Small window and glazing workshops still run sealant round panes by hand, and the bead varies with the worker. A special-machine builder wants to sell them a glass sealing gantry: a machine with a bridge over a flat table that carries a sealant nozzle round a pane lying on that table. Panes are loaded from the open front, and the table must not scratch them.

It works indoors, among glass dust and sealant drips. The control cabinet, light curtain and drum pump stand apart and are supplied separately. The nozzle must not drop when the power fails.

The builder saws, mills, turns and cuts sheet. Its edge tumbler takes pieces up to 300 mm long, and two fitters assemble each machine. Tooling for castings or mouldings won't pay at this number.

| Need | Target or limit |
|---|---|
| Panes | 600 × 600 to 1,100 × 1,800 mm, 6 to 12 mm thick |
| Bead | 3 mm round, 10 mm in from the edge, up to 150 mm/s, within 0.5 mm of its path |
| Rapid speed | 750 mm/s level, 250 mm/s upright |
| Load at the nozzle | 5 kg, with hose drag |
| Nozzle lift above the table | at least 300 mm |
| Force of a nozzle that meets a pane | at most 40 N |
| Table height | 650 to 800 mm |
| Floor space; height | 3.0 × 2.0 m; 2.2 m |
| Mass | at most 400 kg |
| Electrical supply | 230 V, 1,300 W |
| Sealant supply | 50 Pa s at 160 bar, through 3 m of 10 mm bore hose |
| Air supply | 6 bar |
| Volume | 20 a year |
| Shop cost, without cabinet and pump | at most €15,000 |

**Design reasoning**

Here x runs from the open front to the rear, y along the bridge and z up.

**1. Turn the pane into travels and forces**

The bead on the largest pane is a rectangle of 1,080 × 1,780 mm. I give the axes 1,305 × 1,995 × 352 mm between stops, which leaves room for limit switches.

I estimate the bridge at 53 kg, the carriage at 6, the ram at 9 and the load at 5. Reaching 750 mm/s in 0.15 s means 5 m/s²:

- x: 73 kg × 5 = 365 N, plus drag
- y: 20 kg × 5 = 100 N, plus drag
- z: 14 kg × (9.8 + 5) = 207 N

**2. Move the bridge, not the glass**

A moving table would carry a 1,100 mm pane through another 1,100 mm. That is 2,200 mm against a 2,000 mm limit. So the table is fixed and the bridge travels over it, parking at the rear for loading.

**3. Belts for the long axes, a screw for the short one**

A 20 × 20 ball screw along the bridge would need 2,250 rpm, but over 2.2 m whirling limits it to about 530. Toothed belts have no such limit. I use 25 mm AT5 belt on 30-tooth pulleys, 150 mm a turn. A 10:1 gearhead brings 3,000 rpm down to 300, which is exactly 750 mm/s.

| Axis | Motor | Rated thrust | Needed |
|---|---|---|---|
| x | 600 W, 1.9 N m | 700 N | 365 N and drag |
| y | 400 W, 1.27 N m | 470 N | 100 N and drag |
| z | 200 W, 0.64 N m | 720 N | 207 N |

These needs leave out the turning parts. In z the rotor, coupling and screw bring the ramp near the rated thrust, by my estimate; the peak is twice that.

A broken belt would drop the ram, so z has a 16 × 5 ball screw. The ram and its load, 137 N, need only 137 × 0.005 / (2π) = 0.11 N m to hold, and a spring-applied motor brake does that without power. The whole ram body moves and draws up clear of the pane. A fixed one would hang over the table.

**4. One motor for both sides of the bridge**

A second x motor would add a servo, a gearhead and a drive channel to the cost. Instead a cross shaft joins the two side modules. Carrying half the rated thrust, 8.4 N m, a 50 × 3 steel tube 2,000 long twists by 0.02 mm at the belt. A 20 mm solid bar would twist by 0.3 mm. Clamp hubs on the shaft let the fitter square the bridge.

The jaw couplings take 21 N m, and 42 at peak. Through its gearhead the x motor gives at most 19 and 38, because the drives are limited to twice rated torque.

**5. One set of belt parts for three modules**

All three modules share pulleys, bearings, caps, clamps and covers. The y shaft sets the size: 2 × 940 N of pretension and 470 N of thrust, on bearings 117 mm apart, give 2,350 × 117 / 4 / 785 = 88 MPa at 20 mm diameter. At 15 mm it would be 207 MPa. I put the fatigue limit at the keyway near 118 MPa, an estimate.

Each idler's axle slides in a slot, drawn back by two M6 screws whose heads stay open to a key. Nothing comes off to tension a belt.

**6. A bridge that doesn't lean or sag**

The beam is 60 × 120 mm. With a second moment of about 4.0 million mm⁴ after its cells and slots, 20 kg at mid-span bends it by 0.15 mm, little against a 3 mm bead.

Each column is two 12 mm plates, 100 mm over the pair, joined by a web. A single 12 mm plate, held at its foot, would bend sideways by 1.5 mm under half the y axis's 940 N peak.

Size 15 rails, two on the beam and two on the ram, carry the overhang. In hard x braking a carriage block sees under 1 kN and is rated 11.4.

**7. A table that is flat, soft and light enough**

The bed is 8 mm aluminium under 2 mm of ABS, on four joists. The same plate in steel would weigh 235 kg instead of 81 and take the machine past 400 kg. A middle leg under each end rail matters: without it the rail would sag by more than 3 mm.

The frame is 60 × 60 slotted aluminium profile, screwed together through its own slots. It needs no welding or machining after assembly, and every bracket on it can slide.

Three acetal blocks, 460 mm apart, locate one edge of the pane, and an acetal rear stop, screwed to the bed, locates its rear edge. Without it the operator would set the pane in x by hand, and 1 mm out is already twice the limit. The rear stop leaves the largest bead 59 mm inside the front x switch and 116 mm inside the rear one. The two nearest blocks stand 70 and 530 mm ahead of its face, so a 600 mm pane meets both. Its screw heads lie 0.3 mm below its top, clear of the glass.

Toes and rear stop are 3 mm high, and the ram meets its own lower stop with the nozzle at 4 mm. The pad of the ram's stop gives another 2 mm at peak force, so the limit switch has to act first.

**8. A nozzle that gives way**

The valve slides in its mount, held down by two springs. Each has a rate of 81,500 × 0.7⁴ / (8 × 6.7³ × 13) = 0.63 N/mm and is squeezed by 9 mm. With 2 N of valve weight, the nozzle lifts at 13 N and reaches 26 N after 10 mm.

**9. Sealant pressure and moving lines**

The largest bead takes 1.06 ml/s. At 50 Pa s, 6.3 m of 6 mm bore hose loses 105 bar and the supply hose 7, so 48 reach a regulator on the ram. It holds 20 bar close to the valve, so a bead can start without a blob.

Lines run through two energy chains of 100 mm radius. The sealant hose then stands in a hoop of the same radius beside the ram; the cables and the air line form a free loop between two clamps.

**10. Stopping**

At peak force x brakes at 1,400 / 73 = 19 m/s², in 15 mm, or about 19 mm with the rotor's inertia. Its limit switch trips 25 mm before the polyurethane buffers, which leaves 6 mm, or 8 ms, for the controls to react. The z switch trips 3 mm before its stop, against an estimated 2.5 mm of braking from 250 mm/s, which would leave only 2 ms. So the control holds z to 100 mm/s within 20 mm of either stop: it then brakes in 0.4 mm and has 26 ms to react.

In the lower of these zones the nozzle is at most 24 mm above the bed and can meet a pane's edge. There the control also holds x and y to 150 mm/s, from which x brakes in 19 / 25 = 0.8 mm instead of 19.

**Making, at 20 a year**

- Frame members, module bodies, beam and ram body: sawn from extruded aluminium. Rail grooves and their threads are cut in one clamping, so that they agree.
- Housings, column and carriage plates, and the ram's blocks: milled from 6061 stock, with inside corners left at cutter radius. Drive bearing seats run straight through and are bored in one pass; circlips form the shoulders.
- Pulley shafts: C45, turned, keywayed and ground.
- Brackets: 5 mm steel, laser-cut and, where needed, bent. Trays and connector panel exceed the tumbler's 300 mm, so their edges are broken by machine.
- Bought: motors, gearheads, rails, screw, belts, pulleys, couplings, chains, valves, switches and feet.

**Assembly and service**

1. Screw up the frame, fit the feet, level it and lay the bed, whose 81 kg plate calls for a hoist. Screw on the rear stop and hang the connector panel.
2. Build each x module aside. Set the right one on two dowels, plug in the cross shaft, and slide the left one onto it.
3. Fit the columns and the y module. Run the bridge to each end, then tighten the left module.
4. Fit gearheads and motors.
5. Build the ram on the bench, choosing a shim for its screw bearings. It goes on whole, located by two dowels, and comes off the same way once its lines and the two shelf screws in its plate are undone.
6. Fit trays, chains, cables and hoses. Square the bridge and lay trial beads.

**Check against the brief**

The model doesn't yet have two changes that this list calls for before release: its valve mount gives way only upward, and by no more than 10 mm.

- Panes: met. Between switches the bead can cover 1,255 × 1,962 mm. At the edge blocks it runs only 2.5 mm inside the y switch.
- Bead size and speed: met on pressure, with 28 bar to spare at the regulator. Sealant much above 60 Pa s would need a slower bead.
- Path within 0.5 mm: to be tested. The toes and the rear stop locate the pane in y and x, and trial beads set the path to them. The rear stop's middle is 532 mm from the toes' line, so a speck of 0.1 mm at one toe swings the far end of a 600 × 1,800 mm pane by 0.1 × (1,800 − 532) / 460 = 0.28 mm in x; the toes must be kept clean. The axes' own error comes on top: only the motors' encoders measure position, so belt stretch and the twist of the couplings go unseen.
- Rapid speeds: met at 750 and 250 mm/s, with the motors at full rated speed and nothing in reserve. Within 20 mm of its stops z is held to 100 mm/s, and near the lower one x and y to 150.
- Load of 5 kg: met, by the thrusts above.
- Nozzle lift: met, 353 mm at the upper switch.
- Nozzle force: from above the springs give 26 N; hose drag and a blow at full speed are to be tested. On a 12 mm pane the ram can press down 8 mm before its stop, and the stop's pad gives 2 more at peak force. That uses up all 10 mm of give and leaves nothing for tolerances, so the mount's shoulder screws and springs must allow more travel. Sideways, against a pane's edge: missed, as nothing gives. The control's limit of 150 mm/s near the bed shortens the push but doesn't bound its force. Before release the valve's mount must also give way sideways below 40 N, stop x and y within its travel and come back true enough for the bead, all of which is to be worked out and tested.
- No drop without power: to be tested for sag while the brake closes.
- Table that doesn't scratch: to be tested with glass dust on the ABS.
- Table height: met, 720 mm.
- Floor space and height: met, about 2.66 × 1.83 m and 1.94 m, with the moving cables and hoses.
- Mass: met at an estimated 300 kg.
- Supply: the motors are rated 1,200 W together and the 24 V parts take about 14 W. That leaves 1,300 − 1,214 = 86 W for losses, 7% of the motors' output, and servo motors and drives of this size lose more. All three at rated power would overdraw the supply, so the control must cap their joint power; the draw is then to be tested.
- Air: not shown. At 6 bar the valve's piston gives 220 N against a needle peak of 200, so the pressure at the valve must stay above 5.5 bar, and seal friction comes on top. The valve's opening force is to be confirmed with its maker; if 6 bar falls short, it needs a larger piston.
- Cost: not shown. Parts and hours must be priced against the €15,000 before release. The single x motor, shared belt parts and screwed profile frame serve it.

Still open: belts and cross shaft run open and rely on the light curtain, which must bar every way to them, at a distance worked out from the stopping time. Their life in glass dust and sealant drips, and that of the rails and ball screw, is to be tested; where it is too short, covers must be added. The x gearhead is rated 32 N m, so the 38 N m peak relies on its short-time allowance, which is to be checked in the maker's data; if that doesn't cover it, a stronger gearhead must go in.

design.py (build123d, millimetres) builds the pieces and their assembly, and ends with product, the parts list, where each made piece names the folder of its shop programs. Its other words: bodies: what moves as one, the first standing still; joins: how the copies of a body hold; joints: a tree, each at 0 in the pose drawn; stops: copies that meet at the end of a range; loops: pins that close a linkage; couples: gears, screws, belts and cables; springs: their two ends; cables: drawn only; order: each copy with the way it comes from, and how far; show: about six seconds of the product at work; yearly: how many are made in a year; spec: the ratings, loads, sizes and flows of such a product; drives: what moves each axis; tools: tool points with their payload; unit: two parts of one bought reducer or screw. Part 1 of 5:

FILE: design.py
"""Glass sealing gantry: a moving bridge on two belt modules, a belt axis along the bridge and a ball-screw ram.

x runs from the open front to the cross shaft, y from the motor side to the edge blocks, z up.
"""

import math
from collections import defaultdict
from contextlib import contextmanager
from functools import cache
from typing import NamedTuple

from build123d import *


# ---------------------------------------------------------------- screws and holes; every screw is set with medium threadlocker
PITCH = {3: 0.5, 4: 0.7, 5: 0.8, 6: 1, 8: 1.25, 12: 1.75}
CORE = {3: 2.5, 4: 3.3, 5: 4.2, 6: 5, 8: 6.8, 12: 10.2}  # tap drills
CLEARANCE = {3: 3.4, 4: 4.5, 5: 5.5, 6: 6.6, 8: 9}
COUNTERBORE = {4: 7.5, 5: 9, 6: 11}
CAP_HEAD = {4: 7, 5: 8.5, 6: 10}  # ISO 4762
BUTTON_HEAD = {3: 5.7, 4: 7.6, 5: 9.5, 6: 10.5, 8: 14}  # ISO 7380
SUNK_HEAD = 2.24  # ISO 10642, in thread diameters
CAP_KEY, FLAT_KEY = {4: 3, 5: 4, 6: 5}, {3: 2, 4: 2.5, 5: 3, 6: 4, 8: 5}
DOWEL_D, DOWEL_L, DOWEL_PLAY = 5, 16, 0.3
# Of two dowels, one enters a reamed hole and the other a slot that points at it, so that their distance may stray
DOWEL_SLOT_L, DOWEL_SLOT_W, DOWEL_SLOT_DEPTH = 8, DOWEL_D + 0.02, DOWEL_L / 2 + DOWEL_PLAY
SLOT_DOWEL_D, SLOT_DOWEL_L, SLOT_DOWEL_OUT = 8, 30, 8
LEAD_IN = 0.5
EDGE_BREAK = 0.3  # comes off the cut edges that a hand meets, where the piece isn't tumbled
SLIP = 0.05  # comes off a spigot that slides into its bore

X, Y, Z = Vector(1, 0, 0), Vector(0, 1, 0), Vector(0, 0, 1)
BOTH = (-1, 1)
STAND = (Align.CENTER, Align.CENTER, Align.MIN)
HANG = (Align.CENTER, Align.CENTER, Align.MAX)


class Holes(NamedTuple):
    """Like holes: their mouths, the way into the piece, and their sizes."""

    at: list
    way: Vector
    d: float
    depth: float
    kind: str = "drilled"  # drilled, tapped, port (an extruded core, tapped) or reamed
    through: bool = True
    head_d: float = 0  # counterbore or countersink
    head_depth: float = 0

    @property
    def drilled_depth(self):
        if self.through or self.kind == "port":
            return self.depth
        return self.depth + (1 if self.kind == "reamed" else 3 * PITCH[self.d])


def clear(m, depth, way, at, counterbore=0):
    return Holes(at, way, CLEARANCE[m], depth, head_d=COUNTERBORE[m] if counterbore else 0, head_depth=counterbore)


def sunk(m, depth, way, at):
    return Holes(at, way, CLEARANCE[m], depth, head_d=SUNK_HEAD * m)


def tapped(m, depth, way, at, through=False):
    return Holes(at, way, m, depth, "tapped", through)


def ported(m, depth, way, at):
    return Holes(at, way, m, depth, "port", False)


def dowelled(way, at, play=0):
    return Holes(at, way, DOWEL_D, DOWEL_L / 2 + play, "reamed", False)


def grid(xs, ys, zs):
    return [(x, y, z) for x in xs for y in ys for z in zs]


def pm(*sizes):
    """Each size, to both sides of the middle."""
    return sorted(side * size for size in sizes for side in BOTH)


def row(pitch, count):
    return [pitch * (k - (count - 1) / 2) for k in range(count)]


def bolt_square(circle):
    return pm(circle / 2 * math.sin(math.radians(45)))


# ---------------------------------------------------------------- T-slots
class Slot(NamedTuple):
    opening: float
    lip: float
    cavity: float
    upright: float  # depth at which the cavity begins to narrow
    depth: float


SLOT_8 = Slot(8.2, 2.1, 16.5, 4.8, 9)
SLOT_6 = Slot(6.2, 1.6, 11, 3.8, 6)
HAMMER = {SLOT_8: (16, 7.8, 4.2, 1.8, 1.6), SLOT_6: (10, 5.8, 3.1, 1, 1.3)}  # nuts: length, width, thickness, bevel, neck

# ---------------------------------------------------------------- frame
PROFILE = 60
HALF = PROFILE / 2
SLOT_AT = 15  # two slots a face, with a screw port behind each pair
LEG_X, LEG_Y = 830, 1120  # middles of the corner legs
LEG_BOTTOM, FRAME_TOP, END_RAIL_TOP = 75, 740, 710
CORNER_LEG_L = FRAME_TOP - LEG_BOTTOM
SIDE_LEG_L = CORNER_LEG_L - PROFILE
END_LEG_L = END_RAIL_TOP - PROFILE - LEG_BOTTOM
SIDE_RAIL_L, END_RAIL_L = 2 * LEG_X - PROFILE, 2 * LEG_Y - PROFILE
SIDE_BRACE_L, END_BRACE_L = LEG_X - PROFILE, LEG_Y - PROFILE
JOIST_Y = pm(300, 900)  # joists under the bed
PORT_THREAD = 22  # M8 button heads lie in the other member's slots and are tightened through it
KEY_HOLE = 6.6
PORTS = pm(SLOT_AT)
DIAGONAL = [(-SLOT_AT, -SLOT_AT), (SLOT_AT, SLOT_AT)]
BRACE_SCREW_Z = HALF + SLOT_AT
BASE_T, BASE_W, SPLICE_L, SPLICE_SCREW_X = 12, 54, 160, 65  # plates under the legs and the crossing
FOOT_M, FOOT_STUD, FOOT_D, FOOT_H, FOOT_BALL, FOOT_NUT_H = 12, 80, 60, 28, 16, 10.8
BED_L, BED_W = 2 * LEG_X + PROFILE, END_RAIL_L - 2
BED_T, FACING_T = 8, 2  # aluminium under a non-scratch facing on peelable transfer tape
BED_TOP = END_RAIL_TOP + BED_T + FACING_T
EDGE_BLOCK_L, EDGE_BLOCK_T, EDGE_BLOCK_H, EDGE_BLOCK_PITCH = 60, 12, 40, 460
EDGE_TOE, EDGE_TOE_W, EDGE_TOE_H = 34, 20, 3  # the pane lies against a toe that is lower than the nozzle ever comes
# The rear stop is as low as the toes; its screw heads are sunk a little deeper, clear of the glass
REAR_STOP_FACE, REAR_STOP_Y, REAR_STOP_L, REAR_STOP_W, REAR_STOP_SCREW_Y, REAR_STOP_SINK = 480, 520, 60, 20, 18, 0.3
REAR_STOP_X = REAR_STOP_FACE + REAR_STOP_W / 2
EDGE_BLOCK_X = [REAR_STOP_FACE - 70 - EDGE_BLOCK_PITCH * k for k in range(3)]  # the smallest pane against the rear stop meets the first two

# ---------------------------------------------------------------- size 15 profile rail with flanged runner blocks
RAIL_W, RAIL_H, RAIL_WAIST, RAIL_PITCH, RAIL_SINK = 15, 15, 11, 60, 5.3
RAIL_GROOVE_W, RAIL_GROOVE_DEPTH = 15.1, 1  # milled seat
BLOCK_H, BLOCK_GAP, BLOCK_W, BLOCK_BODY, BLOCK_FLANGE, BLOCK_L, BLOCK_STEEL = 24, 4.3, 47, 32, 8.9, 61.4, 39.4
BLOCK_HOLE_ALONG, BLOCK_HOLE_ACROSS = 15, 19

# ---------------------------------------------------------------- belt drive, the same in X and Y
BELT_PITCH, BELT_W, PULLEY_TEETH = 5, 25, 30  # AT5
PULLEY_TURN = BELT_PITCH * PULLEY_TEETH
BELT_BACK, BELT_BODY, TOOTH_H, TOOTH_ROOT, TOOTH_TIP = 24.8, 1.5, 1.2, 3.6, 2.5  # the back's radius on the pulley first
PULLEY_FACE, PULLEY_FLANGE_D, PULLEY_FLANGE_T = 27, 51, 1.5
SHAFT_D, JOURNAL_D, STUB_D = 20, 15, 14
JOURNAL_PRESS = 0.01  # ground m5
PULLEY_KEY, STUB_KEY = (6, 25, 3.5), (5, 14, 3)  # DIN 6885: width, length, depth in the shaft
BEARING_D, BEARING_B = 32, 9  # 6002
KEY_PLAY, SET_SCREW_L = 0.3, 8
CAP_SIDE, CAP_T, CAP_R, CAP_SPIGOT, CAP_BORE, CAP_SCREW_AT = 52, 4, 6, 2.9, 27, 19
CAP_BOSS, CAP_SHAFT_HOLE, CAP_PLAY = 2, 16, 0.2
END_FLOAT = 0.1  # behind each cap, so that the caps don't preload the bearings
BEARING_DEPTH = CAP_T + CAP_SPIGOT + END_FLOAT
BORE_CLIP_D, BORE_CLIP_T, BORE_CLIP_GROOVE_W = 33.7, 1.2, 1.3  # DIN 472, 32 x 1.2, the shoulder in a bore that runs through
POCKET_X, POCKET_W, POCKET_FLOOR, POCKET_R = (-30, 31), 34, -28, 8.5
WINDOW_W, WINDOW_TOP, WINDOW_R, WINDOW_END = 30, 27.5, 4.5, 20
COVER_L, COVER_W, COVER_T, COVER_SCREW_X, COVER_SCREW_Y = 78, 54, 2, 33, 22
HOUSING_GRIP = 68  # under the heads of the M5 x 80 screws
CLAMP_TEETH, CLAMP_W, CLAMP_H, CLAMP_GROOVE_W, CLAMP_FLOOR = 16, 42, 14, 3.7, 2.8
CLAMP_L = CLAMP_TEETH * BELT_PITCH
CLAMP_SCREW_X, CLAMP_SCREW_Y = 22.5, 17
BELT_SHORT = {"X": 1, "Y": 2}  # teeth by which a slack belt is shorter than its path
# Two screws in each return housing draw its idler back, to a pretension of 700 N in X and 940 N in Y.
IDLER_TRAVEL, IDLER_POCKET_X, IDLER_HUB_D, IDLER_HUB_L = (-5, 7), (-34, 36), 21, POCKET_W - 0.4
AXLE_D, AXLE_L, AXLE_SLOT_W = JOURNAL_D - 0.03, 75, JOURNAL_D + 0.1
TENSION_Y, TENSION_SEAT, CAP_RELIEF_D = 29, -38, BEARING_D + 2
BUFFER_D, BUFFER_L, BUFFER_STUD, BUFFER_THREAD = 20, 25, 10, 17  # unbraked from the rapid speed, X (27 J on four) and Y (9 J on two) squeeze them by a third

# ---------------------------------------------------------------- geared drives
GEAR_RATIO = 10
GEAR_D, GEAR_BARREL, GEAR_L, GEAR_SPIGOT_D, GEAR_SPIGOT, GEAR_CIRCLE, GEAR_SHAFT_D, GEAR_SHAFT = 70, 48, 75, 52, 5, 62, 16, 36
HUB_D, HUB_L, JAW_L, SPIDER_L, HUB_SCREW_AT, HUB_SCREW_SEAT, HUB_SLIT = 40, 18, 12, 14, 12.5, 4, 1  # jaw coupling
COUPLING_L, COUPLING_GAP, COUPLING_BORE = 2 * HUB_L + SPIDER_L, 3, 42
FLANGE_L, FLANGE_W, FLANGE_BLOCK, FLANGE_H, FLANGE_SCREW_X, FLANGE_SCREW_Y = 90, 72, 40, 59, 39.5, 14
FLANGE_NECK_D, COLLAR_L, COLLAR_W, COLLAR_T = 71, 100, 86, 10
MOTOR_SHAFT_D, MOTOR_SHAFT, MOTOR_FLANGE_T, MOTOR_SPIGOT, PLUG_H, PLUG_W, PLUG_L = 14, 30, 8, 3, 14, 16, 26


class Servo(NamedTuple):
    side: float
    length: float
    spigot: float
    circle: float
    torque: float  # rated, N m
    plugs: tuple  # power and encoder plugs on the +y face: x, z
    outlet: tuple


X_SERVO = Servo(70, 141, 60, 75, 1.9, ((0, 85), (0, 122)), (1, 0, 0))
Y_SERVO = Servo(70, 120, 60, 75, 1.27, ((-10, 70), (10, 102)), (0, 0, -1))
Z_SERVO = Servo(60, 144, 50, 70, 0.64, ((-4, 98), (-4, 130)), (1, 0, 0))
TUBE_D, TUBE_WALL, TUBE_COLLAR, TUBE_PLUG, TUBE_STUB = 50, 3, 6, 25, COUPLING_GAP + HUB_L
HUB_SLIDE = JAW_L + 1  # the hubs on the modules slide back so far, to change the cross shaft or a spider


class Housing(NamedTuple):
    """An end housing about its pulley: +x toward the module's body, y along the shaft, +z toward the carriage."""

    half_l: float
    half_w: float
    low: float
    high: float
    ports: list
    buffers: list
    drive_side: int


# ---------------------------------------------------------------- X modules
X_BODY_W, X_BODY_H, X_BODY_L, X_OPENING = 68, 80, 1585, 49
X_AXIS_H, X_RAIL_SEAT, X_RAIL_L = 47, 36, 1580
X_SLOTS = (12, 64)  # heights of the side slots
X_PORTS = [(y, z) for at, z in ((24, 22), (29, 74)) for y in pm(at)]
X_HOUSING = Housing(45, 45, -X_AXIS_H, 43, [(y, z - X_AXIS_H) for y, z in X_PORTS], [(y, 37) for y in pm(12)], 1)
X_CENTRES = X_BODY_L + 2 * X_HOUSING.half_l
X_MIDDLE = -LEG_X - HALF + X_HOUSING.half_l + X_CENTRES / 2
X_HOLD_DOWN, X_DOWELS = [X_MIDDLE + x for x in pm(235, 700)], [X_MIDDLE + x for x in pm(640)]
SADDLE_L, SADDLE_W, SADDLE_H, SADDLE_NECK, SADDLE_BLOCK_AT, SADDLE_RECESS, BELT_WAY = 230, 70, 54, 22, 80, 96, 27
SADDLE_BELT = X_AXIS_H + BELT_BACK - X_RAIL_SEAT - BLOCK_H  # the belt's back above the runner blocks
SADDLE_SCREW_X, SADDLE_SCREW_Y, SADDLE_DOWEL_X, SADDLE_CLAMP_SEAT = 80, 27, 108, 24
BRIDGE_X, SADDLE_X = 680, -45  # the saddles lie ahead of the bridge's middle, toward the ram
X_FREE = (X_BODY_L - SADDLE_L) / 2 - BUFFER_L
X_RANGE = [X_MIDDLE + x - BRIDGE_X - SADDLE_X for x in pm(X_FREE)]
CROSS_X, CROSS_Z = X_MIDDLE + X_CENTRES / 2, FRAME_TOP + X_AXIS_H
CROSS_GAP = COUPLING_GAP + HUB_SLIDE
CROSS_END = LEG_Y - X_HOUSING.half_w - CROSS_GAP - HUB_L - SPIDER_L
TUBE_L = 2 * (CROSS_END - TUBE_STUB - TUBE_COLLAR)

# ---------------------------------------------------------------- columns, with x from the bridge's middle
FOOT_PLATE_Z = FRAME_TOP + X_RAIL_SEAT + BLOCK_H + SADDLE_H
FOOT_PLATE_T, FOOT_PLATE_X, FOOT_PLATE_INBOARD = 16, (-165, 125), 100
COLUMN_Z, COLUMN_H, COLUMN_X, COLUMN_T, COLUMN_BEVEL = FOOT_PLATE_Z + FOOT_PLATE_T, 268, (-80, 116), 12, 36
COLUMN_Y = 1076
COLUMN_SCREW_Z = [68 + 53 * k for k in range(4)]
COLUMN_FOOT_SCREW_X, COLUMN_CAP_SCREW_X = (-60, 18, 96), (42, 100)
WEB_W, WEB_T, WEB_WINDOW = 76, 16, (60, 32)  # web between the plates
WEB_WINDOW_Z = (COLUMN_SCREW_Z[0] + COLUMN_SCREW_Z[1]) / 2
COLUMN_PLATE_Y = pm((WEB_W + COLUMN_T) / 2)
COLUMN_CAP_T, COLUMN_CAP_NOTCH, COLUMN_CAP_WAY, COLUMN_CAP_BEAM_Y = 17, (8, 17), (56, 60), (-26, 6)
INSIDE_R = 6.5

# ---------------------------------------------------------------- Y module
BEAM_DEPTH, BEAM_H, BEAM_L, BEAM_RAIL_AT, Y_RAIL_L = 60, 120, 2190, 45, 2160
BEAM_FRONT, BEAM_REAR = BRIDGE_X - BEAM_DEPTH / 2, BRIDGE_X + BEAM_DEPTH / 2
BEAM_Z = COLUMN_Z + COLUMN_H + COLUMN_CAP_T + BEAM_H / 2
BEAM_PORTS = [(y, -25) for y in pm(26, 45)]  # behind the front face
Y_PLATE_X = BEAM_FRONT + RAIL_GROOVE_DEPTH - BLOCK_H  # rear face of the carriage plate
Y_AXIS_DEPTH = Y_PLATE_X + BELT_BACK - BEAM_FRONT
Y_HOUSING = Housing(52.5, 70, -32, 36, [(y, z + Y_AXIS_DEPTH) for y, z in BEAM_PORTS], [(y, 29) for y in pm(40)], -1)
Y_CENTRES = BEAM_L + 2 * Y_HOUSING.half_l
PLATE_W, PLATE_T, PLATE_LOW, PLATE_HIGH, Y_BLOCK_AT = 145, 12, -75, 122, 31
PLATE_SCREWS, PLATE_DOWEL_Y = [(x, y) for x in pm(56) for y in (0, 50)], (-39, 88)  # beside the ram, which comes off whole with its plate
CARRIAGE_Y = 947.5
Y_FREE = (BEAM_L - PLATE_W) / 2 - BUFFER_L
Y_RANGE = [-Y_FREE - CARRIAGE_Y, Y_FREE - CARRIAGE_Y]
SHELF_L, SHELF_Y, SHELF_T, SHELF_SCREW_Y = 230, (-80, 130), 8, 31

# ---------------------------------------------------------------- Z ram, with x and y from the screw's axis
Z_BODY_W, Z_BODY_FRONT, Z_BODY_REAR, Z_CHANNEL_W, Z_CHANNEL_FLOOR, Z_BODY_L = 80, -34, 15, 44, -25, 558
Z_RAIL_AT, Z_FRONT_SLOT_AT, Z_SIDE_SLOT_X = 31, 20, -14.5
Z_PORTS = [(x, y) for x, at in ((-26, 33.5), (-4, 31)) for y in pm(at)]
Z_PLATE_FACE = Z_BODY_REAR - RAIL_GROOVE_DEPTH + BLOCK_H
RAM_X = Y_PLATE_X - 2 * PLATE_T - Z_PLATE_FACE
Z_BLOCK_Y = PLATE_DOWEL_Y  # heights of the runner blocks above the beam's middle
Z_BOTTOM, END_BLOCK_T, END_BLOCK_REAR = 1112, 20, 25
Z_BODY_BOTTOM = Z_BOTTOM + END_BLOCK_T
Z_BODY_TOP = Z_BODY_BOTTOM + Z_BODY_L
TOP_BLOCK_T, TOP_BLOCK_LIP, TOP_BLOCK_LIP_D, Z_HOUSING_H, Z_HOUSING_REAR, Z_HOUSING_FLOOR, Z_WINDOW_D = 26, 8, 23, 72, 30, 6, 16
SCREW_D, SCREW_LEAD, SCREW_L = 16, 5, 572  # ball screw 16 x 5 with standard ends
FIXED_D, FIXED_L, FIXED_THREAD, DRIVE_D, DRIVE_L, FLOAT_D, FLOAT_L = 12, 36, 14, 10, 15, 10, 11
FIXED_BEARING, FLOAT_BEARING = (FIXED_D, 28, 8), (FLOAT_D, 26, 8)  # 7001 and 6000
SCREW_SHOULDER = Z_BODY_TOP + TOP_BLOCK_LIP
SHIM_BORE, SHIM_T = 20, 0.2  # DIN 988, picked at assembly so that the motor housing clamps the outer races
RETAINER = TOP_BLOCK_T - TOP_BLOCK_LIP - 2 * FIXED_BEARING[2] - SHIM_T
SPACER_D, SPACER_BORE, SPACER_L, LOCK_NUT_D, LOCK_NUT_L = 17, 12.1, 7, 22, 8
CIRCLIP_BORE, CIRCLIP_T, CIRCLIP_GROOVE_W = 9.6, 1, 1.1  # DIN 471, 10 x 1
NUT_D, NUT_L, NUT_FLANGE_D, NUT_FLANGE_T, NUT_FLATS, NUT_CIRCLE = 28, 50, 48, 10, 40, 38
NUT_BLOCK_W, NUT_BLOCK_H, NUT_BLOCK_FRONT, NUT_BLOCK_SCREWS = 41, 40, -22.5, [(y, z) for y in pm(12) for z in (10, 30)]
# Each Z stop is a rigid tube round the screw with a short, hard sleeve on its end, which gives 2 under the drive's peak force
STOP_D, STOP_L, STOP_SPIGOT_D, STOP_SPIGOT, STOP_PRESS = 32, 68, FLOAT_BEARING[1], 5, 0.06
SLEEVE_D, SLEEVE_BORE, SLEEVE_L, SLEEVE_SEAT = 28, 18, 13, 3
SLEEVE_SEAT_D = SLEEVE_D - 0.6
STOP_OUT = STOP_L - SLEEVE_SEAT + SLEEVE_L
Z_RANGE = [BEAM_Z + NUT_L - (Z_BODY_TOP - STOP_OUT), BEAM_Z - (Z_BODY_BOTTOM + STOP_OUT)]  # the nozzle stops 4 above the bed
VALVE_X, VALVE_Y, VALVE_L, VALVE_W, VALVE_H, VALVE_OUTLET_D, VALVE_SCREW_AT, NOZZLE_L = 6, 62, 34, 26, 62, 10, 12, 61
VALVE_INLET, VALVE_AIR, VALVE_LIFT, VALVE_SEAT, VALVE_PISTON = (-36, 0, 38), (12, 8, VALVE_H + 8), 3, 10 - NOZZLE_L, (42, 50)
# Two springs hold the valve down on its pad; a nozzle that meets the pane lifts it with 13 to 26 N
VALVE_FLOAT, SHOULDER_D, SHOULDER_THREAD, SHOULDER_HEAD_D, SHOULDER_HEAD_H = 10, 5, 8, 9, 4
SHOULDER_L = END_BLOCK_T + VALVE_FLOAT
SPRING_D, SPRING_WIRE, SPRING_COILS, SPRING_FREE, SPRING_POCKET_D, SPRING_POCKET = 7.4, 0.7, 13, 34, 8, 15
SPRING_FITTED = SPRING_POCKET + VALVE_FLOAT
SHEET_T = 5  # all brackets, bent with this inside radius
BRACKET_Z, BRACKET_Y, BRACKET_H, BRACKET_TALL = 1655, (-35, 122), 45, 85
BRACKET_SCREW_Z, SOLENOID_Y, SOLENOID_SCREWS, Z_BOX_Y = 17, 44, [(7, 10), (37, 50)], 105
SOLENOID_W, SOLENOID_H, SOLENOID_T, SOLENOID_PORT_X, SOLENOID_PLUG_X, FITTING_L = 44, 58, 20, 14, 32, 8
HOSE_D, AIR_D, POWER_D, SIGNAL_D, LEAD_D = 10, 6, 8, 6, 3.5
REGULATOR_AT, REGULATOR_W, REGULATOR_H, REGULATOR_T, REGULATOR_SCREW, REGULATOR_FITTING = (90, 20), 40, 60, 31, (14, 12), 12  # behind the bracket
HOSE_CLAMP_REACH, HOSE_CLAMP_W, HOSE_CLAMP_WALL, HOSE_CLAMP_FOOT = 13, 12, 2.3, 1.6
HOSE_ARM_AT, HOSE_ARM_L, HOSE_ARM_W, HOSE_ARM_H, HOSE_ARM_SCREW_Y, HOSE_ARM_CLIP = (703, 92.5), 132, 30, 150, (9, 29), (-6, 140)  # behind the ram
LOOM_CLAMP_L, LOOM_CLAMP_W, LOOM_CLAMP_H, LOOM_SQUEEZE = 48, 16, 14, 0.5  # one at each end of the ram's free loop
LOOM_GROOVES = {"air": (-17, AIR_D), "trunk": (-8, SIGNAL_D), "power": (9, POWER_D), "encoder": (18, SIGNAL_D)}
RAM_CLAMP_X, RAM_CLAMP_Z = 6, 46  # on the motor housing's far side

# ---------------------------------------------------------------- energy chains in their trays: x along the tray, y from its inner edge
TRAY_W, TRAY_H, TRAY_T, TRAY_SCREW_Y, TRAY_SCREW_X = 100, 25, 2, -14, 12
GROMMET_L, GROMMET_W, GROMMET_R, GROMMET_LIP = 76, 56, 12, 4  # cable way through each tray
ARM_L, ARM_W, ARM_LEG, ARM_SCREW_Z, ARM_SCREW_X = 96, 50, 32, -17, 12  # tray brackets
LINK_PITCH, LINK_W, LINK_H, LINK_WALL, LINK_PIN, CHAIN_R, CHAIN_Y = 56, 70, 36, 2.5, 10, 100, -58
END_LINK_L, END_LINK_FLOOR, END_SCREW_X, END_SCREW_Y = 60, 4, 42, 15
TONGUE_L, TONGUE_W, TONGUE_Z, TIE_W, TIE_T = 10, 43, (-16, -11), 4.8, 1.2  # the cables are tied to a tongue at each end of a chain
CHAIN_Z = TRAY_T + LINK_H / 2
RISER_W, RISER_H, RISER_FOOT, RISER_TOP, RISER_PIN, RISER_SCREW_X, RISER_SCREW_Y = 180, 44, 33, 78, -12, 21, (10, 50)
RISER_CLAMP_X, RISER_CLIP_X, RISER_CLAMP_Y = 30, 61, 45


class Track(NamedTuple):
    name: str
    place: Location
    trays: dict  # each length of tray, with its two ends
    arms: list
    cable_way: float
    first_pin: float
    links: int
    riser: float
    base: str  # the bodies at the chain's two ends
    mover: str


Y_TRAY_JOINT = 320  # the bridge's tray comes in two lengths, which meet on an arm
X_TRAYS = {"X tray": (-685, 715)}
Y_TRAYS = {"Y tray": (-1190, Y_TRAY_JOINT - 0.5), "Y tray extension": (Y_TRAY_JOINT + 0.5, 1150)}
X_TRACK = Track("x", Pos(0, -LEG_Y - HALF, 712), X_TRAYS, [-600, 90, 630], -262, -130, 20, BRIDGE_X + FOOT_PLATE_X[0], "frame", "bridge")
Y_TRACK = Track("y", Pos(BEAM_REAR, 0, BEAM_Z - BEAM_RAIL_AT - ARM_SCREW_Z) * Rot(0, 0, 90), Y_TRAYS, pm(Y_TRAY_JOINT, 960), -1083, -20, 26, CARRIAGE_Y + 55, "bridge", "carriage")

# ---------------------------------------------------------------- switches and connectors
SENSOR_W, SENSOR_H, SENSOR_FOOT, SENSOR_FOOT_T, SENSOR_SCREW_X, SENSOR_GAP = 14, 21, 21, 5, 15, 1.5
FLAG_W, FLAG_FOOT, FLAG_SCREW_X, FLAG_SCREW_Y, SHORT_FLAG, LONG_FLAG = 36, 20, 6, 11, 60, 88
X_FLAG_X, Y_FLAG_Y, Z_FLAG_Z = 20, 40, 25
FLAG_STAND_OFF = SENSOR_H + SENSOR_GAP
X_LIMIT, Y_LIMIT, Z_LIMIT = 25, 15, 3  # a limit switch trips so far before its stop; at peak force the axes brake from the rapid speed in 19, 10 and 2.5
LEAD_CLIP_W, LEAD_CLIP_H, LEAD_CLIP_WALL = 14, 15, 1.2
DUCT_X, DUCT_W, DUCT_H, DUCT_WALL = (160, 700), 40, 25, 1.5
SENSOR_L, SENSOR_LEAD_Z = 18, 13
BOX_L, BOX_W, BOX_H, BOX_EAR, BOX_EAR_T, BOX_SCREW_X, BOX_PORTS, BOX_PORT_Y = 80, 28, 16, 9, 5, 35, row(12, 5), 22
PANEL_L, PANEL_H, PANEL_FLANGE, PANEL_X, PANEL_SOCKET_Z, PANEL_BOX_X = 540, 80, 60, -145, -48, 220
# Motor, encoder and signal sockets differ in size and insert, and each axis has its own keying: no plug fits another socket
SOCKET_SIZES, SOCKET_KEYING = {"motor": 20, "encoder": 16, "signal": 12}, {"X": 80, "Y": 150, "Z": 230}
SOCKET_KINDS = ["Sealant union", "Air union", *(f"{kind} socket" for kind in ("Z signal", "Y signal", "Z motor", "Z encoder", "Y encoder", "Y motor", "X motor", "X encoder", "X signal"))]
SOCKET_X = [-245 + 36 * k for k in range(len(SOCKET_KINDS))]
UNION_THREAD = 16
SOCKET_THREAD = [SOCKET_SIZES.get(kind.split()[1], UNION_THREAD) for kind in SOCKET_KINDS]
EARTH_X, EARTH_WASHER_T, EARTH_NUT_H = 152, 0.7, 5.2
SOCKET_NUT = {12: (15, 2.8), 16: (19, 2.8), 20: (24, 3)}  # across flats, height
SOCKET_BACK, BACKSHELL_L, GLAND_L = 14, 18, 12


# ================================================================ features that the pieces share
def drill(*groups):
    """Cuts the holes into the piece that is being built."""
    for holes in groups:
        with Locations(*[Plane(mouth, z_dir=-holes.way) for mouth in holes.at]):
            Cylinder(holes.d / 2, holes.depth, align=HANG, mode=Mode.SUBTRACT)
            if holes.drilled_depth > holes.depth:
                core = CORE[holes.d] if holes.kind == "tapped" else holes.d - 0.2
                Cylinder(core / 2, holes.drilled_depth, align=HANG, mode=Mode.SUBTRACT)
            if holes.head_depth:
                Cylinder(holes.head_d / 2, holes.head_depth, align=HANG, mode=Mode.SUBTRACT)
            elif holes.head_d:
                Cone(holes.d / 2, holes.head_d / 2, (holes.head_d - holes.d) / 2, align=HANG, mode=Mode.SUBTRACT)


def seat(mouth, way, d, depth):
    """Cuts a bore with a lead-in."""
    with Locations(Plane(mouth, z_dir=-way)):
        Cylinder(d / 2, depth, align=HANG, mode=Mode.SUBTRACT)
        Cone(d / 2, d / 2 + LEAD_IN, LEAD_IN, align=HANG, mode=Mode.SUBTRACT)


def spigot(root, way, d, length):
    """Adds a spigot that slides into a bore of d, with a lead-in."""
    with Locations(Plane(root, z_dir=way)):
        Cylinder((d - SLIP) / 2, length - LEAD_IN, align=STAND)
    with Locations(Plane(Vector(root) + way * length, z_dir=way)):
        Cone((d - SLIP) / 2, (d - SLIP) / 2 - LEAD_IN, LEAD_IN, align=HANG)


def slab(xs, ys, zs, mode=Mode.ADD):
    """A block between two values on each axis."""
    with Locations((sum(xs) / 2, sum(ys) / 2, sum(zs) / 2)):
        Box(*(abs(b - a) for a, b in (xs, ys, zs)), mode=mode)


def outline(points, mode=Mode.ADD):
    """A polygon in the sketch that is being built, whichever way round its corners are listed."""
    area = sum(a[0] * b[1] - b[0] * a[1] for a, b in zip(points, points[1:] + points[:1]))
    Polygon(*(points if area > 0 else points[::-1]), align=None, mode=mode)


def mirrored(half):
    return half + [(-x, y) for x, y in half[::-1]]


def t_slots(slot, *places):
    """Cuts T-slots: each at a point of a face, and turned so that +y leaves the face."""
    half = [(slot.opening / 2, 1), (slot.opening / 2, -slot.lip), (slot.cavity / 2, -slot.lip), (slot.cavity / 2, -slot.upright), (slot.opening / 2, -slot.depth)]
    with Locations(*[Pos(x, y) * Rot(0, 0, turn) for x, y, turn in places]):
        outline(mirrored(half), Mode.SUBTRACT)


def screw_ports(m, places):
    with Locations(*places):
        Circle(CORE[m] / 2, mode=Mode.SUBTRACT)


def corners_at(sketch, points):
    return [v for v in sketch.vertices() if any(math.dist((v.X, v.Y), p) < 0.01 for p in points)]


def bent(points, thickness):
    """The section of a sheet that is bent at each inner point of its middle line, with an inside radius of one thickness."""
    with BuildSketch() as section:
        with BuildLine() as middle:
            FilletPolyline(*points, radius=1.5 * thickness)
        trace(middle.line, thickness)
    return section.sketch.clean()


def rail_holes(length):
    return row(RAIL_PITCH, int((length - 12) // RAIL_PITCH) + 1)


def block_holes(x, y, z, turned=False):
    along, across = (BLOCK_HOLE_ACROSS, BLOCK_HOLE_ALONG) if turned else (BLOCK_HOLE_ALONG, BLOCK_HOLE_ACROSS)
    return [(a + u, b + v, z) for a in x for b in y for u in pm(along) for v in pm(across)]


# ================================================================ frame
@cache
def frame_section():
    """60 x 60 slotted profile, slot 8."""
    arm = [(9, 11.5), (9, 19.5), (4.5, 24), (4.5, 27.5), (-4.5, 27.5), (-4.5, 24), (-9, 19.5), (-9, 11.5)]
    with BuildSketch() as section:
        RectangleRounded(PROFILE, PROFILE, 2)
        for at in PORTS:
            t_slots(SLOT_8, (at, HALF, 0), (-HALF, at, 90), (at, -HALF, 180), (HALF, at, 270))
        outline(arm + [(-y, x) for x, y in arm] + [(-x, -y) for x, y in arm] + [(y, -x) for x, y in arm], Mode.SUBTRACT)
        screw_ports(8, [(x, y) for x in PORTS for y in PORTS])
    return section.sketch


def leg(length, holes):
    with BuildPart() as member:
        extrude(frame_section(), length, dir=Z)
        drill(*holes)
    return member.part


def beam(length, holes):
    with BuildPart() as member:
        extrude(Plane.YZ * frame_section(), length / 2, both=True)
        drill(*holes)
    return member.part


def key_holes(way, at):
    return Holes(at, way, KEY_HOLE, PROFILE)


def end_threads(length, ports, ends=BOTH):
    return [ported(8, PORT_THREAD, -side * X, [(side * length / 2, y, z) for y, z in ports]) for side in ends]


def leg_threads(z, way):
    return ported(8, PORT_THREAD, way, [(x, y, z) for x, y in DIAGONAL])


ALL_PORTS = [(y, z) for y in PORTS for z in PORTS]
UPPER_PORTS = [(y, SLOT_AT) for y in PORTS]
CORNER_LEG_HOLES = [
    key_holes(X, grid([-HALF], PORTS, [BRACE_SCREW_Z] + [CORNER_LEG_L - HALF + z for z in PORTS])),
    key_holes(Y, grid(PORTS, [-HALF], [BRACE_SCREW_Z] + [END_LEG_L + HALF + z for z in PORTS])),
    leg_threads(0, Z),
]
SIDE_LEG_HOLES = [key_holes(Y, grid(PORTS, [-HALF], [BRACE_SCREW_Z])), leg_threads(0, Z), leg_threads(SIDE_LEG_L, -Z)]
END_LEG_HOLES = [key_holes(Y, grid(PORTS, [-HALF], [BRACE_SCREW_Z])), leg_threads(0, Z), leg_threads(END_LEG_L, -Z)]
MODULE_SCREWS = clear(6, PROFILE, Z, grid(X_HOLD_DOWN, PORTS, [-HALF]), SLOT_8.depth)  # up through the rail into the module's slots
MODULE_DOWELS = Holes(grid(X_DOWELS, [SLOT_AT], [HALF]), -Z, SLOT_DOWEL_D, SLOT_DOWEL_L - SLOT_DOWEL_OUT, "reamed", False)
LEG_KEY_HOLES = key_holes(Z, [(x, y, -HALF) for x, y in DIAGONAL])
SIDE_RAIL_HOLES = [LEG_KEY_HOLES, *end_threads(SIDE_RAIL_L, ALL_PORTS)]
END_RAIL_HOLES = [key_holes(Y, [(at + x, -HALF, z) for at in JOIST_Y for x, z in DIAGONAL]), LEG_KEY_HOLES, *end_threads(END_RAIL_L, ALL_PORTS)]
JOIST_HOLES = end_threads(SIDE_RAIL_L, DIAGONAL)
SIDE_BRACE_HOLES = end_threads(SIDE_BRACE_L, UPPER_PORTS, [1])
END_BRACE_HOLES = end_threads(END_BRACE_L, UPPER_PORTS, [1])
CROSS_TIE_HOLES = end_threads(END_RAIL_L, UPPER_PORTS)


@cache
def make_corner_leg():
    return leg(CORNER_LEG_L, CORNER_LEG_HOLES)


@cache
def make_side_leg():
    return leg(SIDE_LEG_L, SIDE_LEG_HOLES)


@cache
def make_end_leg():
    return leg(END_LEG_L, END_LEG_HOLES)


@cache
def make_side_rail():
    return beam(SIDE_RAIL_L, [*SIDE_RAIL_HOLES, MODULE_SCREWS, MODULE_DOWELS])


@cache
def make_end_rail():
    return beam(END_RAIL_L, END_RAIL_HOLES)


@cache
def make_joist():
    return beam(SIDE_RAIL_L, JOIST_HOLES)


@cache
def make_side_brace():
    return beam(SIDE_BRACE_L, SIDE_BRACE_HOLES)


@cache
def make_end_brace():
    return beam(END_BRACE_L, END_BRACE_HOLES)


@cache
def make_cross_tie():
    return beam(END_RAIL_L, CROSS_TIE_HOLES)


def flat_plate(sketch, thickness, holes):
    with BuildPart() as plate:
        extrude(sketch, thickness, dir=Z)
        drill(*holes)
    return plate.part


def located_plate(sketch, thickness, holes, slot_at, slot_along):
    """A plate with the slot for its second dowel in the face at z = 0."""
    plate = flat_plate(sketch, thickness, holes)
    with BuildPart() as located:
        add(plate)
        with BuildSketch(Plane(slot_at, x_dir=slot_along, z_dir=Z)):
            SlotOverall(DOWEL_SLOT_L, DOWEL_SLOT_W)
        extrude(amount=DOWEL_SLOT_DEPTH, mode=Mode.SUBTRACT)
        chamfer(located.edges(Select.LAST).group_by(Axis.Z)[0], LEAD_IN)
    return located.part


def rounded_outline(length, width, radius):
    with BuildSketch() as plan:
        Rectangle(length, width)
        if radius:
            fillet(plan.vertices(), radius)
    return plan.sketch


def base_outline(length):
    return rounded_outline(length, BASE_W, 4)


FOOT_THREAD = tapped(FOOT_M, BASE_T, Z, [(0, 0, 0)], through=True)
BASE_SCREWS = sunk(8, BASE_T, Z, [(x, y, 0) for x, y in DIAGONAL])
SPLICE_SCREWS = clear(6, BASE_T, Z, grid(pm(SPLICE_SCREW_X), PORTS, [0]))
CROSSING_SCREWS = clear(6, BASE_T, Z, [(x, y, 0) for x, y in DIAGONAL])


@cache
def make_corner_base():
    return flat_plate(base_outline(BASE_W), BASE_T, [FOOT_THREAD, BASE_SCREWS])


@cache
def make_splice_base():
    """Carries a middle leg's foot and ties the two braces that butt against that leg."""
    return flat_plate(base_outline(SPLICE_L), BASE_T, [FOOT_THREAD, BASE_SCREWS, SPLICE_SCREWS])


@cache
def make_crossing_plate():
    return flat_plate(base_outline(SPLICE_L), BASE_T, [CROSSING_SCREWS, SPLICE_SCREWS])


BED_JOIST_SCREWS = sunk(6, BED_T, -Z, grid(row(560, 3), [y + math.copysign(SLOT_AT, y) for y in JOIST_Y], [BED_T]))
BED_END_SCREWS = sunk(6, BED_T, -Z, grid(pm(LEG_X + SLOT_AT), row(680, 4), [BED_T]))
REAR_STOP_SCREW_AT = [REAR_STOP_X], [REAR_STOP_Y + y for y in pm(REAR_STOP_SCREW_Y)]
BED_STOP_THREADS = tapped(4, BED_T, -Z, grid(*REAR_STOP_SCREW_AT, [BED_T]), through=True)
FACING_STOP_HOLES = clear(4, FACING_T, -Z, grid(*REAR_STOP_SCREW_AT, [FACING_T]))


def bed_outline():
    return rounded_outline(BED_L, BED_W, 3)


@cache
def make_bed_plate():
    return flat_plate(bed_outline(), BED_T, [BED_JOIST_SCREWS, BED_END_SCREWS, BED_STOP_THREADS])


@cache
def make_bed_facing():
    return flat_plate(bed_outline(), FACING_T, [FACING_STOP_HOLES])


REAR_STOP_SCREWS = sunk(4, EDGE_TOE_H, -Z, grid([0], pm(REAR_STOP_SCREW_Y), [EDGE_TOE_H]))._replace(head_d=SUNK_HEAD * 4 + 2 * REAR_STOP_SINK)


def rear_stop_outline():
    return rounded_outline(REAR_STOP_W, REAR_STOP_L, 3)


@cache
def make_rear_stop():
    return flat_plate(rear_stop_outline(), EDGE_TOE_H, [REAR_STOP_SCREWS])


EDGE_BLOCK_SCREWS = clear(4, EDGE_BLOCK_T, -Z, grid(pm(18), [FRAME_TOP + X_SLOTS[0] - BED_TOP - EDGE_BLOCK_H / 2], [EDGE_BLOCK_T]), 7)


def edge_block_outline():
    return rounded_outline(EDGE_BLOCK_L, EDGE_BLOCK_H, 3)


@cache
def make_edge_block():
    with BuildPart() as block:
        extrude(edge_block_outline(), EDGE_BLOCK_T, dir=Z)
        slab(pm(EDGE_TOE_W / 2), (-EDGE_BLOCK_H / 2, EDGE_TOE_H - EDGE_BLOCK_H / 2), (0, EDGE_TOE))
        drill(EDGE_BLOCK_SCREWS)
    return block.part


# ================================================================ belt modules
@cache
def x_section():
    """An open channel for the rail and the carriage, over a closed one for the belt's return."""
    side, floor = X_BODY_W / 2, X_RAIL_SEAT + RAIL_GROOVE_DEPTH
    with BuildSketch() as section:
        with Locations((0, X_BODY_H / 2)):
            RectangleRounded(X_BODY_W, X_BODY_H, 2)
        outline(mirrored([(X_OPENING / 2, X_BODY_H + 1), (X_OPENING / 2, 57), (30, 51), (30, floor - 4), (15, floor - 4), (11, floor)]), Mode.SUBTRACT)
        outline(mirrored([(4, 3), (4, 6.5), (10, 13), (18, 13), (18, 28)]), Mode.SUBTRACT)
        t_slots(SLOT_8._replace(depth=10), *[(y, 0, 180) for y in PORTS])
        t_slots(SLOT_6, *[(s * side, z, -90 * s) for s in BOTH for z in X_SLOTS])
        screw_ports(5, X_PORTS)
    return section.sketch


def body_threads(length, ports):
    return [ported(5, 15, -side * X, [(side * length / 2, y, z) for y, z in ports]) for side in BOTH]


X_RAIL_THREADS = tapped(4, 8, -Z, grid(rail_holes(X_RAIL_L), [0], [X_RAIL_SEAT]), through=True)
X_BODY_THREADS = body_threads(X_BODY_L, X_PORTS)


@cache
def make_x_body():
    with BuildPart() as body:
        extrude(Plane.YZ * x_section(), X_BODY_L / 2, both=True)
        slab(pm(X_BODY_L), pm(RAIL_GROOVE_W / 2), (X_RAIL_SEAT, X_RAIL_SEAT + 5), Mode.SUBTRACT)
        drill(X_RAIL_THREADS, *X_BODY_THREADS)
    return body.part


@cache
def beam_section():
    """Three cells, the middle one for the belt's return; the rails lie on the face at 0."""
    cell = [(23, -3.5), (35, -3.5), (39, -9), (48, -9), (48, -18), (40, -21), (40, -29), (48, -32), (48, -38), (38, -48), (34, -53), (34, -56.5), (23, -56.5), (23, -32), (31, -29), (31, -21), (23, -18)]
    with BuildSketch() as section:
        with Locations((0, -BEAM_DEPTH / 2)):
            RectangleRounded(BEAM_H, BEAM_DEPTH, 2)
            RectangleRounded(40, BEAM_DEPTH - 7, 2, mode=Mode.SUBTRACT)
        for side in BOTH:
            outline([(side * y, z) for y, z in cell], Mode.SUBTRACT)
            t_slots(SLOT_8, (side * BEAM_RAIL_AT, -BEAM_DEPTH, 180), *[(side * BEAM_H / 2, z - BEAM_DEPTH / 2, -90 * side) for z in PORTS])
        screw_ports(5, BEAM_PORTS)
    return section.sketch


Y_RAIL_THREADS = tapped(4, 8, -Z, grid(rail_holes(Y_RAIL_L), pm(BEAM_RAIL_AT), [-RAIL_GROOVE_DEPTH]), through=True)
BEAM_THREADS = body_threads(BEAM_L, BEAM_PORTS)


@cache
def make_bridge_beam():
    with BuildPart() as body:
        extrude(Plane.YZ * beam_section(), BEAM_L / 2, both=True)
        with Locations(*grid([0], pm(BEAM_RAIL_AT), [0])):
            Box(2 * BEAM_L, RAIL_GROOVE_W, 2 * RAIL_GROOVE_DEPTH, mode=Mode.SUBTRACT)
        drill(Y_RAIL_THREADS, *BEAM_THREADS)
    return body.part


def housing_holes(h):
    return {
        "body": clear(5, 2 * h.half_l, X, [(-h.half_l, y, z) for y, z in h.ports], 2 * h.half_l - HOUSING_GRIP),
        "buffers": tapped(6, BUFFER_THREAD, -X, [(h.half_l, y, z) for y, z in h.buffers], through=h.buffers[-1][0] < POCKET_W / 2),
        "cover": tapped(3, 8, -Z, grid(pm(COVER_SCREW_X), pm(COVER_SCREW_Y), [h.high])),
        **{side: tapped(4, 10, -side * Y, grid(pm(CAP_SCREW_AT), [side * (h.half_w - CAP_T)], pm(CAP_SCREW_AT))) for side in BOTH},
    }


def flange_threads(h):
    return tapped(5, 13, -h.drive_side * Y, grid(pm(FLANGE_SCREW_X), [h.drive_side * h.half_w], pm(FLANGE_SCREW_Y)))


def tension_screws(h):
    return clear(6, h.half_l + IDLER_TRAVEL[0], X, grid([-h.half_l], pm(TENSION_Y), [0]), h.half_l + TENSION_SEAT)


def housing_block(h, pocket_x):
    """What the housings at both ends of a module share."""
    with BuildPart() as housing:
        slab(pm(h.half_l), pm(h.half_w), (h.low, h.high))
        with BuildSketch(Plane.XY.offset(POCKET_FLOOR)):  # the pulley's pocket
            with Locations((sum(pocket_x) / 2, 0)):
                RectangleRounded(pocket_x[1] - pocket_x[0], POCKET_W, POCKET_R)
        extrude(amount=h.high - POCKET_FLOOR, mode=Mode.SUBTRACT)
        with BuildSketch(Plane.YZ.offset(WINDOW_END)):  # both runs of the belt leave here
            with Locations((0, (WINDOW_TOP + POCKET_FLOOR) / 2)):
                RectangleRounded(WINDOW_W, WINDOW_TOP - POCKET_FLOOR, WINDOW_R)
        extrude(amount=h.half_l, mode=Mode.SUBTRACT)
        for side in BOTH:
            with BuildSketch(Plane.XZ.offset(side * h.half_w)):  # the caps lie flush
                RectangleRounded(CAP_SIDE + 2 * CAP_PLAY, CAP_SIDE + 2 * CAP_PLAY, CAP_R + CAP_PLAY)
            extrude(amount=CAP_T, both=True, mode=Mode.SUBTRACT)
        drill(*housing_holes(h).values())
    return housing.part


def pulley_housing(h):
    block = housing_block(h, POCKET_X)
    with BuildPart() as housing:
        add(block)
        for side in BOTH:
            seat((0, side * (h.half_w - CAP_T), 0), -side * Y, BEARING_D, h.half_w)
            with Locations(Plane((0, side * (h.half_w - BEARING_DEPTH - BEARING_B), 0), z_dir=side * Y)):
                Cylinder(BORE_CLIP_D / 2, BORE_CLIP_GROOVE_W, align=HANG, mode=Mode.SUBTRACT)
        drill(flange_threads(h))
    return housing.part


def return_housing(h):
    """The idler's axle slides in a slot through both walls; the caps shut it."""
    block = housing_block(h, IDLER_POCKET_X)
    with BuildPart() as housing:
        add(block)
        for side in BOTH:
            seat((0, side * (h.half_w - CAP_T), 0), -side * Y, CAP_RELIEF_D, BEARING_DEPTH - CAP_T)  # clears the cap's spigot
        with BuildSketch(Plane.XZ):
            with Locations((sum(IDLER_TRAVEL) / 2, 0)):
                SlotCenterToCenter(IDLER_TRAVEL[1] - IDLER_TRAVEL[0], AXLE_SLOT_W)
        extrude(amount=h.half_w, both=True, mode=Mode.SUBTRACT)
        drill(tension_screws(h))
    return housing.part


@cache
def make_x_housing():
    return pulley_housing(X_HOUSING)


@cache
def make_y_housing():
    return pulley_housing(Y_HOUSING)


@cache
def make_x_return_housing():
    return return_housing(X_HOUSING)


@cache
def make_y_return_housing():
    return return_housing(Y_HOUSING)


AXLE_THREADS = tapped(6, AXLE_D, X, grid([-AXLE_D / 2], [0], pm(TENSION_Y)), through=True)


@cache
def make_idler_axle():
    with BuildPart() as axle:
        Cylinder(AXLE_D / 2, AXLE_L)
        chamfer(axle.edges().filter_by(GeomType.CIRCLE), LEAD_IN)
        drill(AXLE_THREADS)
    return axle.part


CAP_SCREWS = sunk(4, CAP_T, -Z, grid(pm(CAP_SCREW_AT), pm(CAP_SCREW_AT), [0]))


def cap_outline():
    return rounded_outline(CAP_SIDE, CAP_SIDE, CAP_R)


def cap(for_shaft):
    """Its ring shuts in the bearing's outer race; the open kind has a boss that centres the gearhead's flange."""
    with BuildPart() as lid:
        extrude(cap_outline(), CAP_T, dir=-Z)
        spigot((0, 0, -CAP_T), -Z, BEARING_D, CAP_SPIGOT)
        with Locations((0, 0, -CAP_T)):
            Cylinder(CAP_BORE / 2, CAP_SPIGOT, align=HANG, mode=Mode.SUBTRACT)
        if for_shaft:
            spigot((0, 0, 0), Z, COUPLING_BORE, CAP_BOSS)
            Hole(CAP_SHAFT_HOLE / 2)
        drill(CAP_SCREWS)
    return lid.part


@cache
def make_bearing_cap():
    return cap(False)


@cache
def make_shaft_cap():
    return cap(True)


COVER_SCREWS = clear(3, COVER_T, -Z, grid(pm(COVER_SCREW_X), pm(COVER_SCREW_Y), [COVER_T]))


def cover_outline():
    return rounded_outline(COVER_L, COVER_W, 5)


@cache
def make_housing_cover():
    return flat_plate(cover_outline(), COVER_T, [COVER_SCREWS])

# How far each kind of shaft end stands out of its housing
CLOSED_END, GEAR_END, CROSS_SHAFT_END = LEAD_IN - BEARING_DEPTH, COUPLING_GAP + HUB_L, CROSS_GAP + HUB_L
SHAFTS = {
    "X drive shaft": (X_HOUSING, CROSS_SHAFT_END, GEAR_END),
    "X driven shaft": (X_HOUSING, CLOSED_END, CROSS_SHAFT_END),
    "Y drive shaft": (Y_HOUSING, CLOSED_END, GEAR_END),
}


def shaft_steps(h, end):
    """Diameters from the middle to one end, each with the distance at which it stops."""
    steps = [(SHAFT_D, h.half_w - BEARING_DEPTH - BEARING_B), (JOURNAL_D + JOURNAL_PRESS, h.half_w + CLOSED_END)]
    return steps if end == CLOSED_END else steps + [(STUB_D, h.half_w + end)]


def shaft_keys(h, end):
    """Each key with the diameter that it lies in and its middle."""
    return [(PULLEY_KEY, SHAFT_D, 0)] + [(STUB_KEY, STUB_D, h.half_w + GEAR_END - HUB_L / 2)] * (end == GEAR_END)


def keyed_shaft(h, lower, upper):
    with BuildPart() as shaft:
        for side, end in zip(BOTH, (lower, upper)):
            for d, stop in shaft_steps(h, end):
                with Locations(Plane((0, 0, 0), z_dir=side * Z)):
                    Cylinder(d / 2, stop - LEAD_IN, align=STAND)
                with Locations(Plane((0, 0, side * stop), z_dir=side * Z)):
                    Cone(d / 2, d / 2 - LEAD_IN, LEAD_IN, align=HANG)
        for (width, length, depth), d, middle in shaft_keys(h, upper):
            with BuildSketch(Plane((0, d / 2 - depth, middle), x_dir=Z, z_dir=Y)):
                SlotOverall(length, width)
            extrude(amount=width, mode=Mode.SUBTRACT)
    return shaft.part


@cache
def make_x_drive_shaft():
    return keyed_shaft(*SHAFTS["X drive shaft"])


@cache
def make_x_driven_shaft():
    return keyed_shaft(*SHAFTS["X driven shaft"])


@cache
def make_y_drive_shaft():
    return keyed_shaft(*SHAFTS["Y drive shaft"])


CLAMP_THREADS = tapped(4, CLAMP_H - CLAMP_FLOOR, Z, grid(pm(CLAMP_SCREW_X), pm(CLAMP_SCREW_Y), [-CLAMP_H]), through=True)


@cache
def make_belt_clamp():
    """Grips each end of the belt by eight teeth, under the carriage's face at z = 0."""
    with BuildPart() as clamp:
        slab(pm(CLAMP_L / 2), pm(CLAMP_W / 2), (-CLAMP_H, -CLAMP_FLOOR))
        slab(pm(CLAMP_L / 2), pm(BELT_W / 2), (-CLAMP_FLOOR, -BELT_BODY))
        with Locations((0, 0, -CLAMP_FLOOR)):
            with GridLocations(BELT_PITCH, 1, CLAMP_TEETH, 1):
                Box(CLAMP_GROOVE_W, CLAMP_W, CLAMP_FLOOR, align=STAND, mode=Mode.SUBTRACT)
        drill(CLAMP_THREADS)
    return clamp.part


def clamp_screws(top, depth, counterbore):
    return clear(4, depth, -Z, grid(pm(CLAMP_SCREW_X), pm(CLAMP_SCREW_Y), [top]), counterbore)


SADDLE_BLOCK_SCREWS = clear(5, SADDLE_H, -Z, block_holes(pm(SADDLE_BLOCK_AT), [0], SADDLE_H), 22)
SADDLE_CLAMP_SCREWS = clamp_screws(SADDLE_H, SADDLE_H - SADDLE_BELT, SADDLE_CLAMP_SEAT)
SADDLE_THREADS = tapped(6, 16, -Z, grid(pm(SADDLE_SCREW_X), pm(SADDLE_SCREW_Y), [SADDLE_H]))
SADDLE_DOWELS = dowelled(-Z, grid(pm(SADDLE_DOWEL_X), [0], [SADDLE_H]))


@cache
def make_saddle():
    with BuildPart() as saddle:
        slab(pm(SADDLE_L / 2), pm(BLOCK_W / 2), (0, SADDLE_NECK))
        slab(pm(SADDLE_L / 2), pm(SADDLE_W / 2), (SADDLE_NECK, SADDLE_H))
        Box(SADDLE_L, BELT_WAY, SADDLE_BELT, align=STAND, mode=Mode.SUBTRACT)
        Box(SADDLE_RECESS, BLOCK_W, SADDLE_BELT, align=STAND, mode=Mode.SUBTRACT)  # room for the clamp
        drill(SADDLE_BLOCK_SCREWS, SADDLE_CLAMP_SCREWS, SADDLE_THREADS, SADDLE_DOWELS)
    return saddle.part


FLANGE_SCREWS = clear(5, FLANGE_BLOCK, -Z, grid(pm(FLANGE_SCREW_X), pm(FLANGE_SCREW_Y), [FLANGE_BLOCK]), 6)
GEAR_SCREWS = clear(5, FLANGE_H, Z, grid(bolt_square(GEAR_CIRCLE), bolt_square(GEAR_CIRCLE), [0]), 8)


def flange_outline():
    return rounded_outline(FLANGE_L, FLANGE_W, 3)


def collar_outline():
    return rounded_outline(COLLAR_L, COLLAR_W, 3)


@cache
def make_gear_flange():
    """Houses the coupling between a gearhead and its pulley shaft."""
    with BuildPart() as flange:
        extrude(flange_outline(), FLANGE_BLOCK, dir=Z)
        extrude(Plane.XY.offset(FLANGE_BLOCK) * collar_outline(), COLLAR_T, dir=-Z)
        Cylinder(FLANGE_NECK_D / 2, FLANGE_H, align=STAND)
        seat((0, 0, 0), Z, COUPLING_BORE, FLANGE_H)
        seat((0, 0, FLANGE_H), -Z, GEAR_SPIGOT_D, GEAR_SPIGOT + LEAD_IN)
        drill(FLANGE_SCREWS, GEAR_SCREWS)
    return flange.part


@cache
def make_cross_tube():
    with BuildPart() as tube:
        Cylinder(TUBE_D / 2, TUBE_L)
        Hole(TUBE_D / 2 - TUBE_WALL)
    return tube.part


TUBE_PLUG_D = TUBE_D - 2 * TUBE_WALL - 0.2


@cache
def make_cross_stub():
    """Welded into each end of the tube."""
    with BuildPart() as stub:
        Cylinder(TUBE_PLUG_D / 2, TUBE_PLUG, align=HANG)
        Cylinder(TUBE_D / 2, TUBE_COLLAR, align=STAND)
        Cylinder(STUB_D / 2, TUBE_COLLAR + TUBE_STUB, align=STAND)
        rims = stub.edges().filter_by(GeomType.CIRCLE).sort_by(Axis.Z)
        chamfer([rims[0], rims[-1]], LEAD_IN)
    return stub.part


# ================================================================ columns
COLUMN_OFFSET = LEG_Y - COLUMN_Y  # inboard of the module
FOOT_SADDLE_SCREWS = clear(6, FOOT_PLATE_T, -Z, grid([SADDLE_X + x for x in pm(SADDLE_SCREW_X)], pm(SADDLE_SCREW_Y), [FOOT_PLATE_T]), 6.5)
FOOT_DOWEL = dowelled(Z, [(SADDLE_X - SADDLE_DOWEL_X, 0, 0)], DOWEL_PLAY)
FOOT_SLOT = (SADDLE_X + SADDLE_DOWEL_X, 0, 0), X
FOOT_KEY_HOLES = Holes(grid([SADDLE_X + x for x in pm(CLAMP_SCREW_X)], pm(CLAMP_SCREW_Y), [FOOT_PLATE_T]), -Z, 9, FOOT_PLATE_T)  # reach the belt clamp's screws
X_FLAG_Y = X_BODY_W / 2 + FLAG_STAND_OFF
